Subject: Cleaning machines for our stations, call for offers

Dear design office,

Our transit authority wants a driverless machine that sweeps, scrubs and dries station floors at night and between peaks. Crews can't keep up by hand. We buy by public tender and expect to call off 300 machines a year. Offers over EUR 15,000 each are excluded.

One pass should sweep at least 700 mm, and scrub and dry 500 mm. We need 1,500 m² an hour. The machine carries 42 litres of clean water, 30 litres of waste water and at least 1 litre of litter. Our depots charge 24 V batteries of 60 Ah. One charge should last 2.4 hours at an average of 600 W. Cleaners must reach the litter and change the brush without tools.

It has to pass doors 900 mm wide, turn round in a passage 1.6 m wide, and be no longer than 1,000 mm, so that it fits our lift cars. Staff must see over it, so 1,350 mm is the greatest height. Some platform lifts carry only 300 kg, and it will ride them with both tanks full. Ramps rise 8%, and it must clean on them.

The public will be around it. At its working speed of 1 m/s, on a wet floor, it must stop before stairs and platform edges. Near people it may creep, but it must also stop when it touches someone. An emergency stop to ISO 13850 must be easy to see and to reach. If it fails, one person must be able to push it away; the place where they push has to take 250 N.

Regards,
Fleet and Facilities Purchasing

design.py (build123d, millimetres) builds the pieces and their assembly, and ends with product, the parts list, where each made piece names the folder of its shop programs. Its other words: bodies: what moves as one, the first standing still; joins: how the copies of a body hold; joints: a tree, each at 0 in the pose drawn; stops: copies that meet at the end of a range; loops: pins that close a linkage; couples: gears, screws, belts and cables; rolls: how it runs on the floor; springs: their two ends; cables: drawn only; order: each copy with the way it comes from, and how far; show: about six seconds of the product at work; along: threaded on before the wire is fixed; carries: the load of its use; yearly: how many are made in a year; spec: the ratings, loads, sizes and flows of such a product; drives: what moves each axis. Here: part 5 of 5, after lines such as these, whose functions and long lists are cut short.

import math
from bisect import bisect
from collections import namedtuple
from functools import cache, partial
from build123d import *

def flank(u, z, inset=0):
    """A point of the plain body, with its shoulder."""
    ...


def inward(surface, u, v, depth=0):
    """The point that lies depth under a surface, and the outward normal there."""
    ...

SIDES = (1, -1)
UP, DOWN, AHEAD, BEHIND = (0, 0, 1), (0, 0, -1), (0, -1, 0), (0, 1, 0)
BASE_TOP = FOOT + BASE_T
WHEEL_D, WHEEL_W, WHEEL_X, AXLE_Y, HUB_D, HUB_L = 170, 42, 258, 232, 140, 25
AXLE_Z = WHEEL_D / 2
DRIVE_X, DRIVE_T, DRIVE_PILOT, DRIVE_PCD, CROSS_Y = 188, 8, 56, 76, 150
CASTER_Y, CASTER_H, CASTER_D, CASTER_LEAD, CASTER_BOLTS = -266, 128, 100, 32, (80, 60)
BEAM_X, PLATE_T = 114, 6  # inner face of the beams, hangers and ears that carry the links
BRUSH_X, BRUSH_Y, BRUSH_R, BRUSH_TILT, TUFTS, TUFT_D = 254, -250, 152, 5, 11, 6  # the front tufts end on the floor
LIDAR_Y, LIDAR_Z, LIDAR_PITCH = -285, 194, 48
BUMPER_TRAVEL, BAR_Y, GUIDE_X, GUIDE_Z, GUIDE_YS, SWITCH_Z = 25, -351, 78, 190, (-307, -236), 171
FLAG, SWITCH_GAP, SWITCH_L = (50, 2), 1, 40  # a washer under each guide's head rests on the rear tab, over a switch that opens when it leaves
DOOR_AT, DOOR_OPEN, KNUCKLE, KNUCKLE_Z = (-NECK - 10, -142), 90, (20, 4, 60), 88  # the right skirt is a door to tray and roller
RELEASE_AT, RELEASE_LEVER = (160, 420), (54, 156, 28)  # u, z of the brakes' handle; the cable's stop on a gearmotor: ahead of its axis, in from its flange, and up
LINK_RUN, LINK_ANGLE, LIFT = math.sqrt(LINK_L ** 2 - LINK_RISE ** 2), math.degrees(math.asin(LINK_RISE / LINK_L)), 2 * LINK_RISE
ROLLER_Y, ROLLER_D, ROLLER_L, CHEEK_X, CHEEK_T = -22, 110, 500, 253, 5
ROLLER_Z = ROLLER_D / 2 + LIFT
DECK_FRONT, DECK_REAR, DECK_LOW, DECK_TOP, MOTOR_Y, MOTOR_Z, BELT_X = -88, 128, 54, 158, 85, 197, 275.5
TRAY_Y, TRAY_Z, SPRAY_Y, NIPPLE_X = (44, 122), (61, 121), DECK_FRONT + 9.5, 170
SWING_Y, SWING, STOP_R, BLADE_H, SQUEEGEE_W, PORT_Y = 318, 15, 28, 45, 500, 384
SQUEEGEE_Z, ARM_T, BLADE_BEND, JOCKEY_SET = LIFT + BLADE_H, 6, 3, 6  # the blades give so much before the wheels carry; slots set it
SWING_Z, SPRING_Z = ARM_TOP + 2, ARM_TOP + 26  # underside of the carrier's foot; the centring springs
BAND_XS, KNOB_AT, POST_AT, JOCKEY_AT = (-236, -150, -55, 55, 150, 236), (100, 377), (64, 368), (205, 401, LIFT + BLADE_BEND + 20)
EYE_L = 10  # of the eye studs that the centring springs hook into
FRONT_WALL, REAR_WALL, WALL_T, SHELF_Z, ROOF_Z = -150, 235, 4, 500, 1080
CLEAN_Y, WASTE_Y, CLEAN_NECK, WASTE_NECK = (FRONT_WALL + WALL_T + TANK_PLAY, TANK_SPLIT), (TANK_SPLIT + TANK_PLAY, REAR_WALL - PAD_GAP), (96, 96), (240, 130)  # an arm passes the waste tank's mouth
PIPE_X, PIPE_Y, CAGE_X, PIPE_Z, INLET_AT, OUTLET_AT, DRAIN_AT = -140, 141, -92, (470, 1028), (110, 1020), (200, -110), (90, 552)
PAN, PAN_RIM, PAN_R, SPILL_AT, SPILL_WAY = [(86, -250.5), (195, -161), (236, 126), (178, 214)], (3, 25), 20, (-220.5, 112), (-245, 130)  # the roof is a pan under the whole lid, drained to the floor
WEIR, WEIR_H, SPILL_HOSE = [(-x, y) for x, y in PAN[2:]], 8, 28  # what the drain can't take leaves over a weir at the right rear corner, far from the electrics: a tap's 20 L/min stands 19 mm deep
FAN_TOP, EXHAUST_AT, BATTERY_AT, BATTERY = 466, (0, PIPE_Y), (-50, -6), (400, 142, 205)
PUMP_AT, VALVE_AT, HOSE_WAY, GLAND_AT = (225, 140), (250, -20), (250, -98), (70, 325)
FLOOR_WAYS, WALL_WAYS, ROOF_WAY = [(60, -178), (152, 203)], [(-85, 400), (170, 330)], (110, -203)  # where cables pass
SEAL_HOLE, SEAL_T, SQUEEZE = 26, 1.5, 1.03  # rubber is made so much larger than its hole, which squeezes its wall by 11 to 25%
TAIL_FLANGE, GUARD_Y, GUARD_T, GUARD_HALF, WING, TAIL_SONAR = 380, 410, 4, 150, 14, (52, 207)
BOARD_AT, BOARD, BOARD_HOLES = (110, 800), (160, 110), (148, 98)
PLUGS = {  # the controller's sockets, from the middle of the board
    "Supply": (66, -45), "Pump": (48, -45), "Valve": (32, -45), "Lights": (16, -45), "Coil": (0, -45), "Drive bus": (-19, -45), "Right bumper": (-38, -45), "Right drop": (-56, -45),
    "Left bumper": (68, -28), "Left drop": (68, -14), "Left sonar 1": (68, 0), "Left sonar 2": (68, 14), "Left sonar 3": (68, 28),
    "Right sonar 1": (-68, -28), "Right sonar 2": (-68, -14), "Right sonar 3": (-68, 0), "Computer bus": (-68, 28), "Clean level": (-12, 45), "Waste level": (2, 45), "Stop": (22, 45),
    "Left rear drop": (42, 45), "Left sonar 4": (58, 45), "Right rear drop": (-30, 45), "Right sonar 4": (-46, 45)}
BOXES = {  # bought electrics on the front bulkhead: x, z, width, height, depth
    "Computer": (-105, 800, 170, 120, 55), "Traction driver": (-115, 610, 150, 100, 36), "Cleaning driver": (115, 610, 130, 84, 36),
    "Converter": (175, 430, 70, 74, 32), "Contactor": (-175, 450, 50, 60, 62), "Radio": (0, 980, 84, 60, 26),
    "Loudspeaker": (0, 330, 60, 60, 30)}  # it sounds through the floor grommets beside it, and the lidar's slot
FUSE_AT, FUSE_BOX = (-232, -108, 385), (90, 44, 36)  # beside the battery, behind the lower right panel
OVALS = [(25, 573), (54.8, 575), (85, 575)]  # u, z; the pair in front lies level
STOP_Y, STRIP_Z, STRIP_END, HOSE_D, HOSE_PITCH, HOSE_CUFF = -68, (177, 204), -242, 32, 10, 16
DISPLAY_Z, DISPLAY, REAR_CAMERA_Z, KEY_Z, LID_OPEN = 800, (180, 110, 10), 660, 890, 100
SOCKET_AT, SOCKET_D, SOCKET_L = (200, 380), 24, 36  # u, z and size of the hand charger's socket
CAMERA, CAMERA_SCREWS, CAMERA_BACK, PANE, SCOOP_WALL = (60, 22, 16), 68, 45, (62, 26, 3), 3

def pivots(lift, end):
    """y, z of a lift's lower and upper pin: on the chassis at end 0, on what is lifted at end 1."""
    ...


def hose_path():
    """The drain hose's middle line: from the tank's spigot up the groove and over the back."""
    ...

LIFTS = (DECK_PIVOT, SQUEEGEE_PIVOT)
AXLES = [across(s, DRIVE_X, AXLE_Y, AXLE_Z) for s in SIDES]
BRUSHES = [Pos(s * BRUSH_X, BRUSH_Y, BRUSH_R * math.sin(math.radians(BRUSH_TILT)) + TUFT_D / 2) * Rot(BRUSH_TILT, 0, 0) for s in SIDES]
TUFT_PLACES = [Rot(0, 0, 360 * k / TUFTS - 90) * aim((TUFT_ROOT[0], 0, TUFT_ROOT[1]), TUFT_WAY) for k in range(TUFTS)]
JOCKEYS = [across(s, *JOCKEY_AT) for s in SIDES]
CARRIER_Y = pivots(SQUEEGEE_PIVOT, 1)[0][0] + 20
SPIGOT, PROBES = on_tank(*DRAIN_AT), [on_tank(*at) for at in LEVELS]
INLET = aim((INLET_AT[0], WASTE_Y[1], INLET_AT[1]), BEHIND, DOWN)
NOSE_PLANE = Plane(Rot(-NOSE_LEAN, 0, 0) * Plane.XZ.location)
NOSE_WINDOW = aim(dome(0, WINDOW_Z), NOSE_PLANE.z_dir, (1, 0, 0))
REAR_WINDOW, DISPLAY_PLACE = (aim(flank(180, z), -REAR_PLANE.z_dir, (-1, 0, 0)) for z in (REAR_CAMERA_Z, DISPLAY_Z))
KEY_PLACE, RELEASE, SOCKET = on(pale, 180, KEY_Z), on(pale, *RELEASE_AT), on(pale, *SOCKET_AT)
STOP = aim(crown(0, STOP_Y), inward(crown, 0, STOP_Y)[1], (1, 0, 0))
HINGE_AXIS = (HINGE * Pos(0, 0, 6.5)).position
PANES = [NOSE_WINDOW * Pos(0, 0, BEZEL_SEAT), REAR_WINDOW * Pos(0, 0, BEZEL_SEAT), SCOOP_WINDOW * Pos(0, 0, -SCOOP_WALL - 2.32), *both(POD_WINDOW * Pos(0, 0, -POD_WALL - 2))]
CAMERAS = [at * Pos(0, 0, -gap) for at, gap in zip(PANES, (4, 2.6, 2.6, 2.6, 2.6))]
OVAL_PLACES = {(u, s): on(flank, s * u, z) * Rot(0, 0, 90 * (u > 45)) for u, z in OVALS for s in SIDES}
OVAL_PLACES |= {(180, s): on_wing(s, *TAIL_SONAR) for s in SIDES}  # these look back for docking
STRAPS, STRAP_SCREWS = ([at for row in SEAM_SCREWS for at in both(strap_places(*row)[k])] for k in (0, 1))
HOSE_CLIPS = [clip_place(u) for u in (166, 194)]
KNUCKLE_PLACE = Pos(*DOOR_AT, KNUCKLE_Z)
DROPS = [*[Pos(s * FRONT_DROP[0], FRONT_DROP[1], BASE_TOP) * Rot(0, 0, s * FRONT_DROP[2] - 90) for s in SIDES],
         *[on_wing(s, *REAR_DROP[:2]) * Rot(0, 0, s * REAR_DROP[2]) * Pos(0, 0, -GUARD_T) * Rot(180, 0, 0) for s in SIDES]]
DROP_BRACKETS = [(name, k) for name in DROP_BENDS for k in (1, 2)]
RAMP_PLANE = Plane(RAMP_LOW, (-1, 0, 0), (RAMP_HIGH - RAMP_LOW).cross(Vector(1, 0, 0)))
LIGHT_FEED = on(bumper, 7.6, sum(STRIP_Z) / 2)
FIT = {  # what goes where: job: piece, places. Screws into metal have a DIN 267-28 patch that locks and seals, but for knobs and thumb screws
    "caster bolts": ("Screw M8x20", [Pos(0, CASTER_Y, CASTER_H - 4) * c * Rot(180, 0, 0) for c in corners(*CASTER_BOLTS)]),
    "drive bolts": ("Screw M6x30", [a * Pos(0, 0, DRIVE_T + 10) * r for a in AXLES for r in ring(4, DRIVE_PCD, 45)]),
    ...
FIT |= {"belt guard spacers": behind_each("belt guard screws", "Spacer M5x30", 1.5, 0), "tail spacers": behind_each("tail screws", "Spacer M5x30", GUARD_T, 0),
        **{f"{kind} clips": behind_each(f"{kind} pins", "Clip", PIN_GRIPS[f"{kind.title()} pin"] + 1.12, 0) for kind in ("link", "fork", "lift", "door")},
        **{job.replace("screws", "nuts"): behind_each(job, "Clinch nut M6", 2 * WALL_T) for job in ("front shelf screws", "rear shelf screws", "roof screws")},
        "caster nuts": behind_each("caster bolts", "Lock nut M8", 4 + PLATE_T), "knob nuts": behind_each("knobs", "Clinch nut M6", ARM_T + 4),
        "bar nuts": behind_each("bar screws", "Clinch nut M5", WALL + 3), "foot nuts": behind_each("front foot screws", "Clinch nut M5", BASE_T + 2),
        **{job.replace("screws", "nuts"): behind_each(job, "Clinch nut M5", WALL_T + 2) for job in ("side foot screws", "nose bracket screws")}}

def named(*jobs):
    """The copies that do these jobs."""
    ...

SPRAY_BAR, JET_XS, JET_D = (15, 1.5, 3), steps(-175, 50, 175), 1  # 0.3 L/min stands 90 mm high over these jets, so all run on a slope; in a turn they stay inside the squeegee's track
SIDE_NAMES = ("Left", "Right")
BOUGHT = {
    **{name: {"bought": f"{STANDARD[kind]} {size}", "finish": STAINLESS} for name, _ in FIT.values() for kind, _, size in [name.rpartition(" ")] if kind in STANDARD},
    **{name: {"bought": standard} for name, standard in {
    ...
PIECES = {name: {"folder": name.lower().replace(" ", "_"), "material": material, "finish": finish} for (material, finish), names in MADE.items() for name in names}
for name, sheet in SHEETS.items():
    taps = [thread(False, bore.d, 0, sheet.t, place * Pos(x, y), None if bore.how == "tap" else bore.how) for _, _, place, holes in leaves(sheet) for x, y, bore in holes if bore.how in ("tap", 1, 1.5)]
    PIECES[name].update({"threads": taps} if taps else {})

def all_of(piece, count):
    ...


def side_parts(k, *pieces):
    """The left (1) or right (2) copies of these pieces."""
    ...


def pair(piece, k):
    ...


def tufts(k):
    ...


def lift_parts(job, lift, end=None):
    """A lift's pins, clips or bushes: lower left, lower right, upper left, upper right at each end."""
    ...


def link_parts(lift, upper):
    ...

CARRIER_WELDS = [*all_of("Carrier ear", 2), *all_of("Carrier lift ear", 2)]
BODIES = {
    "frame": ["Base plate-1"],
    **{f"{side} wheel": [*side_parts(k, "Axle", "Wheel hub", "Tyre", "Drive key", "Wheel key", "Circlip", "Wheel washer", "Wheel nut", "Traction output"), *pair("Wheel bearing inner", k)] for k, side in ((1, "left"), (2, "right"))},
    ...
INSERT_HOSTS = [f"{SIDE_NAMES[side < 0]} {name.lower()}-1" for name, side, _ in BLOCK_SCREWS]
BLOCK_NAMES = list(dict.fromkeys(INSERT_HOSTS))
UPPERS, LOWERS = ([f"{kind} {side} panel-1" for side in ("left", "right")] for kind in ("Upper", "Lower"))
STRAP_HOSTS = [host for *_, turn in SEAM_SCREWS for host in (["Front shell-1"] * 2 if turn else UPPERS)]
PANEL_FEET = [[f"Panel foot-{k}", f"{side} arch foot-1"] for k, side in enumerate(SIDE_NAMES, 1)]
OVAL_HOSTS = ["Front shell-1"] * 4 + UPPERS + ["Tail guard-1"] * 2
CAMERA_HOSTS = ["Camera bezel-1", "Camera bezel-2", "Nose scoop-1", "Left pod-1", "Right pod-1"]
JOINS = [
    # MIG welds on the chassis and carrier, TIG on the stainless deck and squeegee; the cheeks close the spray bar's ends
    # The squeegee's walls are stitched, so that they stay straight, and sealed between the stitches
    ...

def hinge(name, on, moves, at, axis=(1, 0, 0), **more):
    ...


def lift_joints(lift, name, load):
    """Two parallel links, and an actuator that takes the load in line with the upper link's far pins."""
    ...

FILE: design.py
JOINTS = [
    *[hinge(f"{side} wheel", "frame", f"{side} wheel", at.position) for side, at in zip(("left", "right"), AXLES)],
    hinge("caster swivel", "frame", "caster fork", (0, CASTER_Y, CASTER_H), UP), hinge("caster wheel", "caster fork", "caster wheel", (0, CASTER_Y - CASTER_LEAD, CASTER_D / 2)),
    *[hinge(f"{side} brush", "frame", f"{side} brush", at.position, at.z_axis.direction * -s) for side, at, s in zip(("left", "right"), BRUSHES, SIDES)],
    *lift_joints(0, "deck", "deck"), hinge("roller", "deck", "roller", (0, ROLLER_Y, ROLLER_Z)), hinge("roller rotor", "deck", "roller rotor", (0, MOTOR_Y, MOTOR_Z)),
    *lift_joints(1, "squeegee", "carrier"), hinge("squeegee swing", "carrier", "squeegee", (0, SWING_Y, SQUEEGEE_Z), UP, range=[-SWING, SWING]),
    *[hinge(f"{side} jockey", "squeegee", f"{side} jockey", at.position) for side, at in zip(("left", "right"), JOCKEYS)],
    {"name": "bumper", "type": "slide", "on": "frame", "moves": "bumper", "at": (0, GUIDE_YS[0], GUIDE_Z), "axis": BEHIND, "range": [0, BUMPER_TRAVEL]},
    hinge("side door", "frame", "side door", KNUCKLE_PLACE.position, UP, range=[0, DOOR_OPEN], holds_by=["Door magnet-1", "Catch bracket-1"]),
    hinge("lid", "frame", "lid", HINGE_AXIS, (-1, 0, 0), range=[0, LID_OPEN], holds_by=["Hinge fixed leaf-1", "Hinge moving leaf-1"])]  # the lid weighs 1.6 N m


# ---- Order of assembly
def put(parts, way=None, travel=60):
    return {"put": [parts] if isinstance(parts, str) else list(parts), **({"from": tuple(way), "travel": travel} if way else {})}


def steer(parts, *path):
    return {"put": [parts] if isinstance(parts, str) else list(parts), "path": [tuple(p) for p in path]}


def fit(*jobs, pick=slice(None), travel=24, way=UP):
    """Steps that put a job's parts in along their own axes, parallel ones together."""
    out = []
    for job in jobs:
        lots = {}
        for name, at in list(zip(named(job), FIT[job][1]))[pick]:
            lots.setdefault(tuple(round(v, 5) for v in (at * Pos(way)).position - at.position), []).append(name)
        out += [put(names, axis, travel) for axis, names in lots.items()]
    return out


def group(name, first, *steps):
    return {"group": name, "steps": [put(first), *steps]}


def clips(job, pick=slice(None)):
    return fit(job, pick=pick, way=(-1, 0, 0), travel=16)


def one(k):
    return slice(k, k + 1)


def drive_steps(k, s):
    out, inner, outer = (s, 0, 0), pair("Wheel bearing inner", k), pair("Wheel bearing outer", k)
    return [steer(side_parts(k, "Traction gearmotor", "Traction output"), (-5 * s, 0, 0), (0, 0, -140)),
            group(f"axle shaft {k}", f"Axle-{k}", put([inner[1], outer[1]], (-s, 0, 0), 100)),  # each bearing is pressed by the ring that is tight, the second by both
            group(f"axle {k}", f"Axle housing-{k}", put(f"@axle shaft {k}", out, 110), put([inner[0], outer[0]], (-s, 0, 0), 60), put(f"Lip seal-{k}", out),
                  put(f"Circlip-{k}", (-s, 0, 0)), put(side_parts(k, "Drive key", "Wheel key"), UP, 20)),
            put(f"@axle {k}", out, 160), *fit("drive bolts", pick=slice(4 * k - 4, 4 * k), travel=70),
            group(f"wheel {k}", f"Wheel hub-{k}", put(f"Tyre-{k}", out)), put(f"@wheel {k}", out, 90), put(f"Wheel washer-{k}", out), put(f"Wheel nut-{k}", out)]


def brush_steps(k, s):
    up = BRUSHES[k - 1].z_axis.direction
    return [group(f"brush drive {k}", f"Brush arm-{k}", put(side_parts(k, "Brush gearmotor", "Brush shaft"), up), *fit("brush motor screws", pick=slice(4 * k - 4, 4 * k), travel=50)),
            put(f"@brush drive {k}", (s, 0, 0), 240), *fit("arm screws", pick=slice(2 * k - 2, 2 * k)),
            group(f"brush {k}", f"Brush hub-{k}", *[put(tuft, (BRUSHES[k - 1] * at).z_axis.direction, 40) for tuft, at in zip(tufts(k), TUFT_PLACES)]),
            put(f"@brush {k}", -up), *fit("hub screws", "hub set screws", pick=one(k - 1))]


def stub_steps(k, s):
    out, inner, outer = (s, 0, 0), pair("Roller bearing inner", k), pair("Roller bearing outer", k)
    return [group(f"stub shaft {k}", f"Roller shaft-{k}", put([inner[0], outer[0]], out)),
            group(f"stub {k}", f"Roller housing-{k}", put(f"@stub shaft {k}", (-s, 0, 0)), put([inner[1], outer[1]], out, 40))]


def stub_ends(k, s, outer_part):
    return [put(f"@stub {k}", (s, 0, 0), 70), *fit("housing screws", pick=slice(3 * k - 3, 3 * k)), put(f"Drive cup-{k}", (-s, 0, 0), 40), put(outer_part, (s, 0, 0), 40)]


def lift_steps(lift, name):
    """Links onto the chassis, the load onto the links, and the actuator onto the load."""
    steps = []
    for upper in (1, 0):
        link, *bushes = link_parts(lift, upper)
        steps += [group(f"{name} link {upper}", link, put(bushes[::2], (1, 0, 0), 12), put(bushes[1::2], (-1, 0, 0), 12)), put(f"@{name} link {upper}", DOWN, 260)]
    for end in (0, 1):
        steps += [put(f"@{name}", DOWN, 260)] * end + [steer(lift_parts("link pins", lift, end)[s < 0::2], (20 * s, 0, 0), (0, 0, -260)) for s in SIDES]
        steps += clips("link clips", slice(8 * lift + 4 * end, 8 * lift + 4 * end + 4))
    return [*steps, put(side_parts(lift + 1, "Actuator", "Actuator rod"), UP, 400), steer(named("lift pins")[lift], (-42, 0, 0), (0, 0, -260)), *clips("lift clips", one(lift))]


def panel_steps(host):
    """The straps and sensors that a panel carries."""
    steps = [put(f"Strap-{k}", -at.z_axis.direction, 40) for k, at in enumerate(STRAPS, 1) if STRAP_HOSTS[k - 1] == host]
    for k, at in enumerate(OVAL_PLACES.values(), 1):
        if OVAL_HOSTS[k - 1] == host:
            steps += [put(f"Oval housing-{k}", at.z_axis.direction, 30), put(f"Ultrasonic sensor-{k}", at.z_axis.direction, 30), *fit("sonar nuts", pick=one(k - 1))]
    return steps


def pane_step(k):
    """The first two panes go into their bezels from the front; the others into scoop and pods from behind."""
    return put(f"Pane-{k}", PANES[k - 1].z_axis.direction * (1 if k < 3 else -1), 12)


def camera_steps(k):
    """A camera onto its steel bracket."""
    first = 2 * max(k - 2, 0)
    return [put(f"Camera-{k}", CAMERAS[k - 1].z_axis.direction, 30), *fit("camera back screws", pick=slice(first, first + 2), travel=10)]


def drop_steps(k):
    """A drop sensor into its bracket, and that onto its plate."""
    name, n = DROP_BRACKETS[k - 1]
    screws = fit("front drop screws" if k < 3 else "rear drop screws", pick=slice(2 * n - 2, 2 * n))
    return [group(f"drop {k}", f"{name}-{n}", *fit("drop sensors", pick=one(k - 1), travel=30)), put(f"@drop {k}", DROPS[k - 1].z_axis.direction, 30), *screws]


LEFT, RIGHT = (1, 0, 0), (-1, 0, 0)
ORDER = [
    put("Base plate-1"), put([*all_of("Nose beam", 2), "Cross plate-1"], DOWN, 120), put([*all_of("Drive plate", 2), *all_of("Link hanger", 2)], DOWN, 240),
    group("nose", "Nose plate-1", put("Nose rib-2", UP), put("Nose rib-1", UP)), put("@nose", DOWN, 150), put(all_of("Slot wall", 2), AHEAD, 220), put("Door knuckle-1", RIGHT),
    *fit("floor grommets", "glands", "door bushes", "door magnet", travel=40), steer(named("bumper switches"), (0, -8, 0), (0, 0, 55), (0, -130, 0)),
    put(["Caster plate-1", "Caster fork-1", "Caster wheel-1"], DOWN), *fit("caster bolts", "caster nuts"),

    steer(named("lidar spacers"), (0, 0, 28), (0, -110, 0)), put("Lidar-1", AHEAD, 110), *fit("lidar screws", travel=90),
    *brush_steps(1, 1), *brush_steps(2, -1),
    *[step for k in (1, 2) for step in (group(f"guide {k}", f"Guide screw-{k}", *[put(f"{part}-{k}", AHEAD, 140) for part in ("Switch flag", "Guide liner")]), put(f"@guide {k}", BEHIND, 140))],
    put(all_of("Bumper spring", 2), AHEAD), group("bar", "Bumper bar-1", *fit("bar nuts", "bar grommet"), put("Bumper cushion-1", AHEAD)), put("@bar", AHEAD, 120), *fit("guide nuts"),
    *drop_steps(1), *drop_steps(2),
    *stub_steps(1, 1), *stub_steps(2, -1),
    group("idler", "Idler plate-1", *stub_ends(2, -1, "Shaft collar-1"), put(pair("Cross pin", 2), BEHIND, 80), put("Side lip-2", DOWN)),
    group("deck", "Deck hood-1", put("Spray bar-1", DOWN, 100), put("Drive cheek-1", LEFT), put("Debris ramp-1", DOWN, 100), put("Idler cheek-1", RIGHT),
          put([*all_of("Deck ear", 2), *all_of("Deck lift ear", 2)], AHEAD), put("Water nipple-1", UP),
          *stub_ends(1, 1, "Large pulley-1"), steer("Cross pin-1", (0, -42, 0), (0, 0, -150)), put("Cross pin-2", AHEAD, 80),
          put(["Roller motor-1", "Roller motor shaft-1"], RIGHT), *fit("motor screws"), put("Small pulley-1", LEFT), *fit("pulley set screw"),
          {"put": ["Belt-1"], "in_place": "wound"},  # an endless belt, laid over the flanges with the motor slid in
          *fit("belt guard spacers"), put("Belt guard-1", LEFT), *fit("belt guard screws"),
          put("Ramp lip-1", DOWN), put("Lip band-1", RAMP_PLANE.z_dir, 30), *fit("lip screws", travel=12), put("Side lip-1", DOWN),
          put("Roller-1", RIGHT, 540), put("@idler", RIGHT), *fit("idler screws"), put("Debris tray-1", RIGHT, 540), *fit("tray screw")),
    *lift_steps(0, "deck"),
    group("swing arm", "Swing arm-1", put("Swing bush-1", UP), *fit("posts", "stop screw")),
    group("squeegee", "Carrier-1", put(CARRIER_WELDS, AHEAD), *fit("spring eyes"), *[put(part, DOWN) for part in ("Thrust washer-2", "@swing arm", "Thrust washer-1", "Swing washer-1")], *fit("swing screw", "swing nut", travel=40),
          put(all_of("Centring spring", 2), UP, 140)),
    *lift_steps(1, "squeegee"), *drive_steps(1, 1), *drive_steps(2, -1),
    group("blades", "Squeegee plate-1", *fit("knob nuts"), put(["Front wall-1", "Rear wall-1"], DOWN), put("Hose port-1", UP), put(["Front blade-1", "Rear blade-1"], DOWN), put(["Front band-1", "Rear band-1"], DOWN),
          *fit("band screws", travel=16), *fit("jockey washers"), put(all_of("Squeegee wheel", 2), BEHIND), *fit("jockey screws", "jockey nuts", travel=32)),
    put("@blades", DOWN), *fit("knobs"),
    group("front wall", "Front bulkhead-1", *fit("roof nuts"), put([f"{name}-1" for name in BOXES], AHEAD), *fit("wall grommets", "box screws", "board spacers"), put("Controller board-1", AHEAD), *fit("board screws"),
          put("Drip shield-1", AHEAD), *fit("shield screws"), put("Fuse bracket-1", BEHIND), *fit("fuse bracket screws"), put("Fuse box-1", RIGHT), *fit("fuse box screws")),
    put("@front wall", UP, 200), *fit("front wall bolts"), *fit("fork pins", pick=one(0)), *clips("fork clips", one(0)),
    put(["Battery-1", "Pump-1", "Water valve-1"], UP, 900), *fit("battery bolts", "pump screws", "valve screws"),
    group("fan", "Suction fan-1", put("Grommet-2", UP)),
    group("shelf", "Tank shelf-1", put(all_of("Tank bearer", 2), UP), *fit("front shelf nuts", "rear shelf nuts", "side pads"), *fit("fan mounts", way=DOWN), put("@fan", DOWN), *fit("fan screws")),
    put("@shelf", UP, 850), *fit("front shelf screws"),
    group("float", "Float cage-1", put("Float ball-1", UP, 130), put("Float head-1", UP)),
    group("waste tank", "Waste tank-1", put("Grommet-1", DOWN), *fit("tank seals", pick=one(2)), put("Level probe-2", SPIGOT.z_axis.direction, 80), put("Drain spigot-1", SPIGOT.z_axis.direction),
          steer("@float", (-(PIPE_X + CAGE_X) / 2, 0, 0), (0, 0, 220)), put("Standpipe-1", DOWN, 600)),  # the float is held through the hatch while the pipe is pushed up into it
    group("clean tank", "Clean tank-1", *fit("tank seals", pick=slice(2)), put("Level probe-1", SPIGOT.z_axis.direction, 80)), put("@clean tank", UP, 620), put("@waste tank", UP, 680), put("Strainer-1", DOWN, 20),
    group("rear wall", "Rear bulkhead-1", *fit("wall pads")), put("@rear wall", UP, 860), *fit("rear wall bolts", "rear shelf screws"), *fit("fork pins", pick=one(1)), *clips("fork clips", one(1)),
    put("Inlet elbow-1", BEHIND), steer("Debris basket-1", (0, -33, 0), (-INLET_AT[0], 0, 0), (0, 0, 140)),
    group("nose cameras", "Nose bracket-1", *fit("nose bracket nuts"), *camera_steps(1), *camera_steps(3)),
    group("roof", "Roof-1", put("Pan rim-1", UP), put("Spill weir-1", UP), put("Drain nipple-1", DOWN), *fit("handle nuts", travel=8), put(["Filler seal-1", "Hatch seal-1"], DOWN), *fit("roof gland"),
          put("@nose cameras", DOWN), *fit("nose bracket screws")),
    put("@roof", UP, 120), *fit("roof screws"), put("Hinge bracket-1", BEHIND), *fit("hinge bracket screws"),
    group("waste cap", "Waste cap-1", put("Cap gasket-1", DOWN)), put("@waste cap", UP), put("Filler cap-1", UP),
    *fit("tail spacers"), group("tail guard", "Tail guard-1", put("Charge plate-1", BEHIND), *fit("charge screws"), *panel_steps("Tail guard-1"), *drop_steps(3), *drop_steps(4)),
    put("@tail guard", BEHIND), *fit("tail screws"),
    group("skirt", "Left skirt-1", put(all_of("Skirt bracket", 2), RIGHT)), put("@skirt", LEFT, 200), *fit("skirt screws"),
    group("door", "Right skirt-1", put(["Door bracket-1", "Catch bracket-1"], LEFT)), put("@door", RIGHT, 200), *fit("door pins", travel=80), *clips("door clips"),
    group("bumper", "Bumper-1", put("Light strip-1", AHEAD, 140)), put("@bumper", AHEAD, 260), *fit("bar screws", travel=60),
    *[group(f"{foot} {k}", f"{foot}-{k}", *fit(job, pick=one(k - 1))) for foot, job in (("Front foot", "foot nuts"), ("Side foot", "side foot nuts")) for k in (1, 2)],
    group("front shell", "Front shell-1", *panel_steps("Front shell-1"), *[put(f"@{foot} foot {k}", BEHIND) for foot in ("Front", "Side") for k in (1, 2)]),
    put("@front shell", AHEAD, 420), *fit("front foot screws", "side foot screws"),
    *[group(f"window {k}", CAMERA_HOSTS[k - 1], pane_step(k)) for k in (1, 4, 5)],
    group("camera 2", "Camera bezel-2", pane_step(2), put("Camera-2", -REAR_WINDOW.z_axis.direction, 36), *fit("camera screws")),
    group("rear panel", "Rear panel-1", *[step for name in BLOCK_NAMES for step in (
        group(name[:-2], name, *[fit("panel inserts", pick=one(k))[0] for k, host in enumerate(INSERT_HOSTS) if host == name]), put(f"@{name[:-2]}", AHEAD))],
          put([*all_of("Rear foot", 2), "Rear stay-1"], AHEAD), put("@camera 2", -REAR_WINDOW.z_axis.direction), put("Display-1", DISPLAY_PLACE.z_axis.direction),
          *[step for name, at in (("Key switch", KEY_PLACE), ("Brake release", RELEASE), ("Charging socket", SOCKET)) for step in (put(f"{name}-1", at.z_axis.direction, 70), put(f"{name} nut-1", -at.z_axis.direction, 70))],
          *[put(f"Hose clip-{k}", at.z_axis.direction) for k, at in enumerate(HOSE_CLIPS, 1)]),
    put("@rear panel", BEHIND, 220), *[steer(screw, (0, 0, 14), (0, -55, 0), (260 * s, 0, 0)) for screw, s in zip(named("rear foot screws"), SIDES)], *fit("rear stay screws"),
    put("Hose clamp-1", SPIGOT.z_axis.direction, 30),  # hung loose on the spigot, and tightened from below once the hose is on
    *[step for upper, s in zip(UPPERS, SIDES) for step in (group(upper[:-2], upper, *panel_steps(upper)), put(f"@{upper[:-2]}", (s, 0, 0), 120))],
    {"put": ["Drain hose-1"], "in_place": "threaded"}, put("Hose plug-1", hose_path() % 1 + inward(flank, 240, 868)[1] * 0.3, 30),
    *[step for lower, feet, s in zip(LOWERS, PANEL_FEET, SIDES) for step in (group(lower[:-2], lower, put(feet, (-s, 0, 0))), put(f"@{lower[:-2]}", (s, 0, 0), 120))],
    *fit("panel screws", "panel foot screws"),
    *[group(f"stay {k}", f"Hood stay-{k}", put(f"{side} pod bracket-1", (s, 0, 0)), *camera_steps(k + 3)) for k, side, s in zip((1, 2), SIDE_NAMES, SIDES)],
    group("hood", "Hood-1", put("Nose scoop-1", NOSE_PLANE.z_dir, 90), pane_step(3), put("@window 1", -NOSE_WINDOW.z_axis.direction), put("@window 4", LEFT), put("@window 5", RIGHT),
          *[steer(f"@stay {k}", (0, 0, -2), (-70 * s, 0, 0), (0, 0, -480)) for k, s in enumerate(SIDES, 1)], put(all_of("Lid rest", 2), DOWN, 480)),
    steer("@hood", (0, -5, 2), (0, -22, 25), (0, -4, 40), (0, 0, 420)), *fit("hood screws"),  # its nose goes round the cameras
    group("handle", "Handle bar-1", put("Handle post-1", LEFT), put("Handle post-2", RIGHT), *fit("handle plugs")), put("@handle", BEHIND, 120), *fit("handle bolts", travel=170),
    group("lid", "Lid-1", put(["Stop switch-1", "Stop button-1"], STOP.z_axis.direction), put("Stop contacts-1", -STOP.z_axis.direction), put(all_of("Lid rib", 2), DOWN), put("Lid bracket-1", DOWN)),
    put("@lid", UP), put(["Hinge fixed leaf-1", "Hinge moving leaf-1"], UP), *fit("hinge screws")]


# ---- Cables and hoses
def lead(d, *corners, finish="black rubber"):
    """A cable through corners, rounded to 3.6 diameters. A body's name among the corners holds for those after it."""
    body, points = "frame", []
    for corner in corners:
        body = corner if isinstance(corner, str) else body
        points += [] if isinstance(corner, str) else [(body, Vector(corner))]
    ways = [(b[1] - a[1]).normalized() for a, b in zip(points, points[1:])]
    run = [(*points[0], ways[0])]
    for (body, at), before, after in zip(points[1:], ways, ways[1:]):
        short = 3.6 * d * math.tan(math.radians(before.get_angle(after)) / 2)
        run += [(body, at - before * short, before), (body, at + after * short, after)]
    run.append((*points[-1], ways[-1]))
    return {"d": d, "finish": finish, "through": [[body, tuple(at), tuple(way)] for body, at, way in run]}


def port(name, lane, dx=0, dz=0):
    """From a socket in the dry bay out to a lane, so far ahead of the bulkhead."""
    x, z, depth = (BOARD_AT[0] + PLUGS[name][0], BOARD_AT[1] + PLUGS[name][1], 11.6) if name in PLUGS else (*BOXES[name][:2], BOXES[name][4])
    return (x + dx, FRONT_WALL - depth, z + dz), (x + dx, FRONT_WALL - lane, z + dz)


def jumper(d, lane, a, b, finish="black rubber"):
    return lead(d, *port(a[0], lane, *a[1:]), *port(b[0], lane, *b[1:])[::-1], finish=finish)


def behind(place, *depths):
    return [(place * Pos(0, 0, -depth)).position for depth in depths]


def through_floor(s, dx, dy, z):
    x, y = FLOOR_WAYS[0]
    return (s * (x + dx), y + dy, 330), (s * (x + dx), y + dy, z)


def through_wall(lane, dx, dz, y):
    x, z = WALL_WAYS[1]
    return (x + dx, FRONT_WALL - lane, z + dz), (x + dx, y, z + dz)


def fuse_end(way, dy, *reaches):
    """Points over (1) or under (-1) the fuse box."""
    return [(FUSE_AT[0] - 19, FUSE_AT[1] + dy, FUSE_AT[2] + way * (FUSE_BOX[0] / 2 + reach)) for reach in reaches]


def through_tail(side, lane, dx, dz, fx, fy):
    """From the dry bay along the battery, and down through a rear floor grommet."""
    x, y, z = side * (FLOOR_WAYS[1][0] + fx), FLOOR_WAYS[1][1] + fy, WALL_WAYS[1][1] + dz
    return *through_wall(lane, dx, dz, y if side < 0 else y - 45), (x, y, z), (x, y, 236), (side * 172, 320 + fy, 222)


def side_leads(s):
    side, k = SIDE_NAMES[s < 0], s < 0
    sonars, drops, switch = [OVAL_PLACES[u, s] for u, _ in OVALS], FIT["drop sensors"][1], FIT["bumper switches"][1][k]
    return [lead(5, *port("Cleaning driver", 62, s * 10 - 35, -30), *through_floor(s, 8, 14, 240), (s * 160, -163, 240), (s * 160, -163, 190), (s * 160, -265, 190), (s * (BRUSH_X - 21), -265, 190)),
            lead(3, *port(f"{side} bumper", 100), *through_floor(s, 14, -8, 221), (s * 54, -245, 221), (s * 54, -245, SWITCH_Z), (s * 54, -290, SWITCH_Z), *behind(switch, -SWITCH_L - 14, -SWITCH_L)),
            lead(3, *port(f"{side} drop", 106), (s * 50, -225, 360), *behind(drops[k], 48, 20)),
            lead(3, *port(f"{side} rear drop", 52), *through_tail(s, 52, -12, -20 + 10 * k, 10, 8), *behind(drops[2 + k], 45, 20)),
            lead(3, *port(f"{side} sonar 4", 57), *through_tail(s, 57, 8 - 20 * k, -16 + 16 * k, 2, 14), *behind(OVAL_PLACES[180, s], 36, 14)),
            *[lead(3, *port(f"{side} sonar {k + 1}", 112 + 5 * k), *behind(at, 44, 14)) for k, at in enumerate(sonars[:2])],
            lead(3, *port(f"{side} sonar 3", 78), (s * 250, -205, 690), (s * 266, -100, 620), *behind(sonars[2], 36, 14)),
            lead(4, *port("Computer", 90 + 3 * s, s * 25 + 25, 50), (s * 205, -185, 1020), (s * 234, -150, 1034), *behind(CAMERAS[3 + k], 56, CAMERA[2]))]


def brake_cable(s):
    """A Bowden cable from a gearmotor's release lever to the handle in the rear panel."""
    reach, back_from, up = RELEASE_LEVER
    x, y, way = s * (DRIVE_X - back_from), AXLE_Y - reach, (s * (FLOOR_WAYS[1][0] - 12), FLOOR_WAYS[1][1] - 8)
    over = [(*way, 385), (way[0], 255, 385)] if s > 0 else [(*way, 332), (way[0], 303, 332), (60, 303, 332), (85, 262, 400)]
    return lead(5, (x, y, AXLE_Z + up), (x, y, 134), (way[0], y, 134), (*way, 200), *over, *behind(RELEASE * Pos(-4 * s, 0), 92, 60))


# Supply rails. The key switch wakes the battery. Its two charge ports, 60 A each, go to the station's contacts and to the hand charger's socket; each is dead until its charger answers,
# and the drives stay off meanwhile. Battery, 24 V 100 A fused -> contactor -> traction driver (2 x 20 A peak,
# brake and encoder cores in each motor cable) and cleaning driver (peaks: roller 24 A, fan 14 A, side brushes 2 x 3 A, actuators 2 x 4 A; 52 A); red and black 16 mm2 leads carry these.
# Battery, 10 A fused and with a black lead of its own -> converter: 12 V 5 A for computer, router and lidar; 24 V 2 A for the controller, which makes 5 V and 3.3 V, switches pump, valve, lights and the
# contactor's coil, and reads bumper, drop, sonar and level inputs. One contact of the stop button feeds coil and valve; the other runs in the drive bus to the drivers'
# enable inputs. Either stops all drives and sets the brakes. Cameras, display and loudspeaker take 5 V and data from the computer's USB. CAN links the rest, terminated in computer and battery.
# Bumper and drop sensors are closed while all is well, so a broken core stops the robot. Gates on the controller take the traction driver's forward or reverse enable away without
# the processor; the processor is the second channel, through the contactor, whose coil a watchdog cuts too. Lidar, cameras and sonars slow the robot to 0.1 m/s near anything,
# and the bumper backs them up at that speed. The traction driver won't start while a brake's monitor contact says that it is released by hand.
# All thinner cables have several cores and keyed plugs, and are tied to the bulkheads every 150 mm; plugs and ties aren't drawn
RED, BLACK_LEAD, BLUE = "#b3261e rubber", "black rubber", "#2d6fc0 rubber"
BATTERY_FRONT, BATTERY_BACK = (BATTERY_AT[1] - s * BATTERY[1] / 2 for s in SIDES)
CABLES = [
    lead(9, (-130, BATTERY_FRONT, 304), (-130, FUSE_AT[1] - 4, 304), *fuse_end(-1, -4, 36, 0), finish=RED),
    lead(9, (-85, BATTERY_FRONT, 386), (-85, -282, 386), *port("Traction driver", 132, -42, -30)[::-1]), jumper(8, 84, ("Traction driver", -42, -10), ("Cleaning driver", -55, 15)),
    lead(5, (-80, BATTERY_FRONT, 415), (-80, -228, 415), *port("Converter", 78, 0, -25)[::-1]),
    *[lead(9, (x, BATTERY_BACK, 345), (x, 285, 345), *[(s * GLAND_AT[0], GLAND_AT[1], z) for z in (345, 196)], (s * 33, 372, 186), (s * 33, GUARD_Y + GUARD_T, 186), finish=colour)
      for s, x, colour in ((-1, -82, RED), (1, 105, BLACK_LEAD))],
    *[lead(9, (-82, BATTERY_BACK, SOCKET_AT[1] + dz), (-82, 250, SOCKET_AT[1] + dz), *behind(SOCKET * Pos(0, dz), SOCKET_L + 30, SOCKET_L), finish=colour) for dz, colour in ((6, RED), (-6, BLACK_LEAD))],
    lead(4, (BATTERY_AT[0] - BATTERY[0] / 2, 50, 420), (-275, 50, 420), (-264, 50, KEY_Z), (-256, 170, KEY_Z), (-226, 268, KEY_Z), *behind(KEY_PLACE, 62, 30)),
    lead(9, *fuse_end(1, -2, 0, 36), (-180, FUSE_AT[1] - 2, 466), (-100, FUSE_AT[1] - 2, 402), (-100, -250, 402), *port("Contactor", 100, -12, -15)[::-1], finish=RED),
    lead(5, *fuse_end(1, 14, 0, 52), (-150, FUSE_AT[1] + 14, 482), (-94, FUSE_AT[1], 420), (-94, -238, 420), *port("Converter", 70, -22, -25)[::-1], finish=RED),
    jumper(8, 96, ("Contactor", -12, 18), ("Traction driver", -60, -30), RED),
    jumper(8, 96, ("Contactor", 12, 18), ("Cleaning driver", -55, 0), RED),
    jumper(5, 58, ("Converter", 22, 25), ("Supply",), RED), jumper(5, 88, ("Converter", -22, 25), ("Computer", 70, -50), RED),
    jumper(3, 84, ("Coil",), ("Contactor", 14, -15)), jumper(4, 56, ("Drive bus",), ("Cleaning driver", -25, 30)), jumper(4, 54, ("Cleaning driver", -55, 30), ("Traction driver", 65, 38)),
    lead(4, *port("Traction driver", 60, 40, -38), (-75, -210, 400), (-75, BATTERY_FRONT, 400)),
    jumper(4, 74, ("Computer bus",), ("Computer", 70, 20)), jumper(5, 76, ("Computer", 25, 50), ("Radio", -25, -15)), jumper(4, 72, ("Computer", 30, 0), ("Loudspeaker", 18, 22)),
    *[lead(8, *port("Traction driver", lane, dx, -20), *through_wall(lane, 0, dz, y), *turn, (s * FLOOR_WAYS[1][0], FLOOR_WAYS[1][1], WALL_WAYS[1][1] + dz), (s * FLOOR_WAYS[1][0], FLOOR_WAYS[1][1], AXLE_Z + 34.4))
      for s, lane, dx, dz, y, turn in ((1, 112, 0, -22, 100, []), (-1, 122, 20, -11, 110, [(90, FLOOR_WAYS[1][1], WALL_WAYS[1][1] - 11)]))],
    lead(8, *port("Cleaning driver", 72, -10, 0), *through_floor(1, -10, 0, 222), (50, -110, 222), "deck", (50, MOTOR_Y, MOTOR_Z + 15), (CHEEK_X - 130, MOTOR_Y, MOTOR_Z + 15)),
    lead(6, *port("Cleaning driver", 62, 15, -30), *through_wall(62, -10, 10, 84), (-60, 84, 362), (-60, PIPE_Y, 362), (PIPE_X + 44, PIPE_Y, 362)),
    lead(5, *port("Cleaning driver", 68, 35, -30), *through_wall(68, -20, 0, -102), "deck actuator", (110, -102, 330), (68, -102, 330)),
    lead(5, *port("Cleaning driver", 74, 55, -30), *through_wall(74, 0, 20, 272), "squeegee actuator", (120, 272, 370), (68, 272, 370)),
    lead(4, *port("Pump", 48), *through_wall(48, 10, 10, 180), (PUMP_AT[0], 180, 370), (PUMP_AT[0], 180, BASE_TOP + 70)),
    lead(4, *port("Valve", 43), *through_wall(43, 14, -6, VALVE_AT[1]), (VALVE_AT[0] - 15, VALVE_AT[1], 324)),
    lead(3, *port("Lights", 94), *through_floor(1, -6, 14, 212), (20, -215, 212), (45, -250, 212), "bumper", (45, -300, sum(STRIP_Z) / 2), *behind(LIGHT_FEED, 0)),
    lead(5, *port("Computer", 104, 50, -50), *through_floor(-1, -10, 0, 212), (0, -215, 212), (0, LIDAR_Y + 29, 212)),
    *side_leads(1), *side_leads(-1), brake_cable(1), brake_cable(-1),
    *[lead(4, *port("Computer", 81, dx, 50), (dx / 4, -205, 1020), *behind(at, 50, CAMERA[2])) for at, dx in zip(CAMERAS[:3:2], (-25, 70))],
    lead(5, (-190, -185, 835), (-244, -185, 835), (-256, 60, 835), (-256, 170, 835), (-225, 276, 835), (-40, 280, 800), *behind(DISPLAY_PLACE * Pos(40, 0), 22)),
    lead(4, (-190, -185, 815), (-245, -185, 815), (-257, 60, 815), (-257, 170, 815), (-228, 276, 815), (-60, 300, 690), *behind(CAMERAS[1], 44, CAMERA[2])),
    *[lead(3, *port(name, 53), (x, -190, z), (x, y - 20, z), *behind(at, -30, -SEAL_T - 8)) for name, at, x, y, z in (("Clean level", PROBES[0], 268, -105, 560), ("Waste level", PROBES[1], 240, 60, 850))],
    # The stop button's lead dips below its socket, so that no water follows it in, and passes the pan in a sealed gland
    lead(4, *port("Stop", 36), port("Stop", 76, 0, -21)[1], port("Stop", 106, 0, 5)[1], (*ROOF_WAY, 1030), (*ROOF_WAY, 1126), (185, -135, 1126), (185, 60, 1126), (150, 190, 1114), (90, 186, 1113),
         "lid", (36, 172, 1115), (36, 110, 1152), (36, STOP_Y, 1158), (15, STOP_Y, 1158)),
    # Hoses, drawn as cables: 8 mm polyurethane tube in push-fit connectors from tank to spray bar, the pan's drain, and the 38 mm suction hose with its
    # push-on cuffs, which lies in a bow that the lowered squeegee draws out
    lead(8, (*OUTLET_AT, SHELF_Z - SEAL_T - 100), (*OUTLET_AT, 300), (PUMP_AT[0] - 15, PUMP_AT[1] - 65, 300), finish=BLUE),
    lead(8, (VALVE_AT[0] - 2, PUMP_AT[1] - 65, 286), (VALVE_AT[0] - 2, VALVE_AT[1] + 22, 286), finish=BLUE),
    lead(8, (VALVE_AT[0], VALVE_AT[1] - 22, 286), (VALVE_AT[0], -100, 286), (VALVE_AT[0], -100, 222), (195, -155, 222), "deck", (NIPPLE_X, SPRAY_Y, 222), (NIPPLE_X, SPRAY_Y, DECK_TOP + 25)),
    lead(SPILL_HOSE, (*SPILL_AT, ROOF_Z - 25), (*SPILL_AT, 1048), (-253, SPILL_AT[1], 560), (-256, SPILL_AT[1], 470), (*SPILL_WAY, 310), (*SPILL_WAY, 235)),
    lead(40, "squeegee", (0, PORT_Y, SQUEEGEE_Z + 44), (0, PORT_Y, 160), "frame", (0, 361, 255), (0, 345, 350), (-150, 305, 560), (INLET_AT[0], WASTE_Y[1] + 45, 830), (INLET_AT[0], WASTE_Y[1] + 36, INLET_AT[1] - 60))]

TURN = {"left brush": 720, "right brush": 720, "roller": 1440}
product = {
    "name": "Driverless scrubber-dryer", "yearly": 300, "pieces": {**PIECES, **BOUGHT}, "bodies": BODIES, "joins": JOINS, "joints": JOINTS,
    "loops": [{"between": [f"{name} {part}", load], "at": (0, *pivots(lift, 1)[1]), "axis": LEFT} for lift, name, load in zip(LIFTS, ("deck", "squeegee"), ("deck", "carrier")) for part in ("upper link", "rod")],
    "couples": [{"follows": "roller rotor", "drive": "roller", "between": ["Small pulley-1", "Large pulley-1"], "belt": "Belt-1"}],
    "stops": [*[{"joint": "squeegee swing", "at": s * SWING, "between": [*named("stop screw"), "Carrier-1"]} for s in SIDES],
              {"joint": "bumper", "at": 0, "between": ["Switch flag-1", "Nose plate-1"]}, {"joint": "bumper", "at": BUMPER_TRAVEL, "between": ["Bumper bar-1", "Nose beam-1"]},
              {"joint": "side door", "at": 0, "between": ["Catch bracket-1", "Door magnet-1"]}, {"joint": "side door", "at": DOOR_OPEN, "between": ["Door bracket-1", "Base plate-1"]},
              {"joint": "lid", "at": 0, "between": ["Lid-1", "Hood stay-1"]}, {"joint": "lid", "at": LID_OPEN, "between": ["Hinge moving leaf-1", "Hinge fixed leaf-1"]}],
    "springs": [spring for k, s in enumerate(SIDES, 1) for spring in (
        {"copy": f"Bumper spring-{k}", "from": ["bumper", (s * GUIDE_X, BAR_Y + 3, GUIDE_Z)], "to": ["frame", (s * GUIDE_X, GUIDE_YS[0], GUIDE_Z)]},
        {"copy": f"Centring spring-{k}", "from": ["carrier", (s * POST_AT[0], CARRIER_Y + PLATE_T + EYE_L, SPRING_Z)], "to": ["squeegee", (s * POST_AT[0], POST_AT[1] - 2.5, SPRING_Z)]})],
    "drives": [*[{"joint": f"{side} wheel", "by": side_parts(k, "Traction gearmotor", "Traction output"), "rated": 15, "peak": 30, "speed": 675, "brake": True} for k, side in ((1, "left"), (2, "right"))],
               *[{"joint": f"{side} brush", "by": side_parts(k, "Brush gearmotor", "Brush shaft"), "rated": 1.5, "peak": 3, "speed": 720} for k, side in ((1, "left"), (2, "right"))],
               *[{"joint": f"{name} lift", "by": side_parts(k, "Actuator", "Actuator rod"), "rated": 500, "peak": 750, "speed": 10, "brake": True} for k, name in ((1, "deck"), (2, "squeegee"))],
               {"joint": "roller", "by": ["Roller motor-1", "Roller motor shaft-1"], "rated": 2.8, "peak": 5.6, "speed": 4800}],
    "rolls": {"along": AHEAD, "wheels": [["left wheel", "Tyre-1"], ["right wheel", "Tyre-2"], ["caster wheel", "Caster wheel-1"]]},
    "cables": CABLES, "order": ORDER,
    "show": [{"move": {"lid": LID_OPEN, "side door": DOOR_OPEN}, "seconds": 0.8}, {"move": {"lid": 0, "side door": 0}, "seconds": 0.6},
             {"move": {"deck lift": LIFT, "squeegee lift": LIFT, "caster swivel": 180}, "seconds": 1},
             {"move": {"roll": 500, "squeegee swing": 8, **TURN}, "seconds": 3, "steady": True}, {"move": {"deck lift": 0, "squeegee lift": 0, "squeegee swing": 0, "bumper": BUMPER_TRAVEL}, "seconds": 0.8}],
    "carries": [{"on": ["Clean tank-1"], "newtons": 412}, {"on": ["Waste tank-1"], "newtons": 294}],
    "spec": {"grams": 180000, "size": [None, None, 1200], "volts": 24, "watts": 600, "run_hours": 2.4, "loads": [{"on": "Handle bar-1", "newtons": 250, "way": AHEAD}],
             "flows": [{"of": "water", "bar": 0.5, "in": (NIPPLE_X, SPRAY_Y, DECK_TOP + 22), "out": (JET_XS[0], SPRAY_Y, DECK_TOP - 1.5 - SPRAY_BAR[0]), "bore": JET_D},
                       {"of": "air", "bar": 0.12, "in": tuple((INLET * Pos(57, 0, 36)).position), "out": (*EXHAUST_AT, BASE_TOP + 8), "bore": 20}]}}
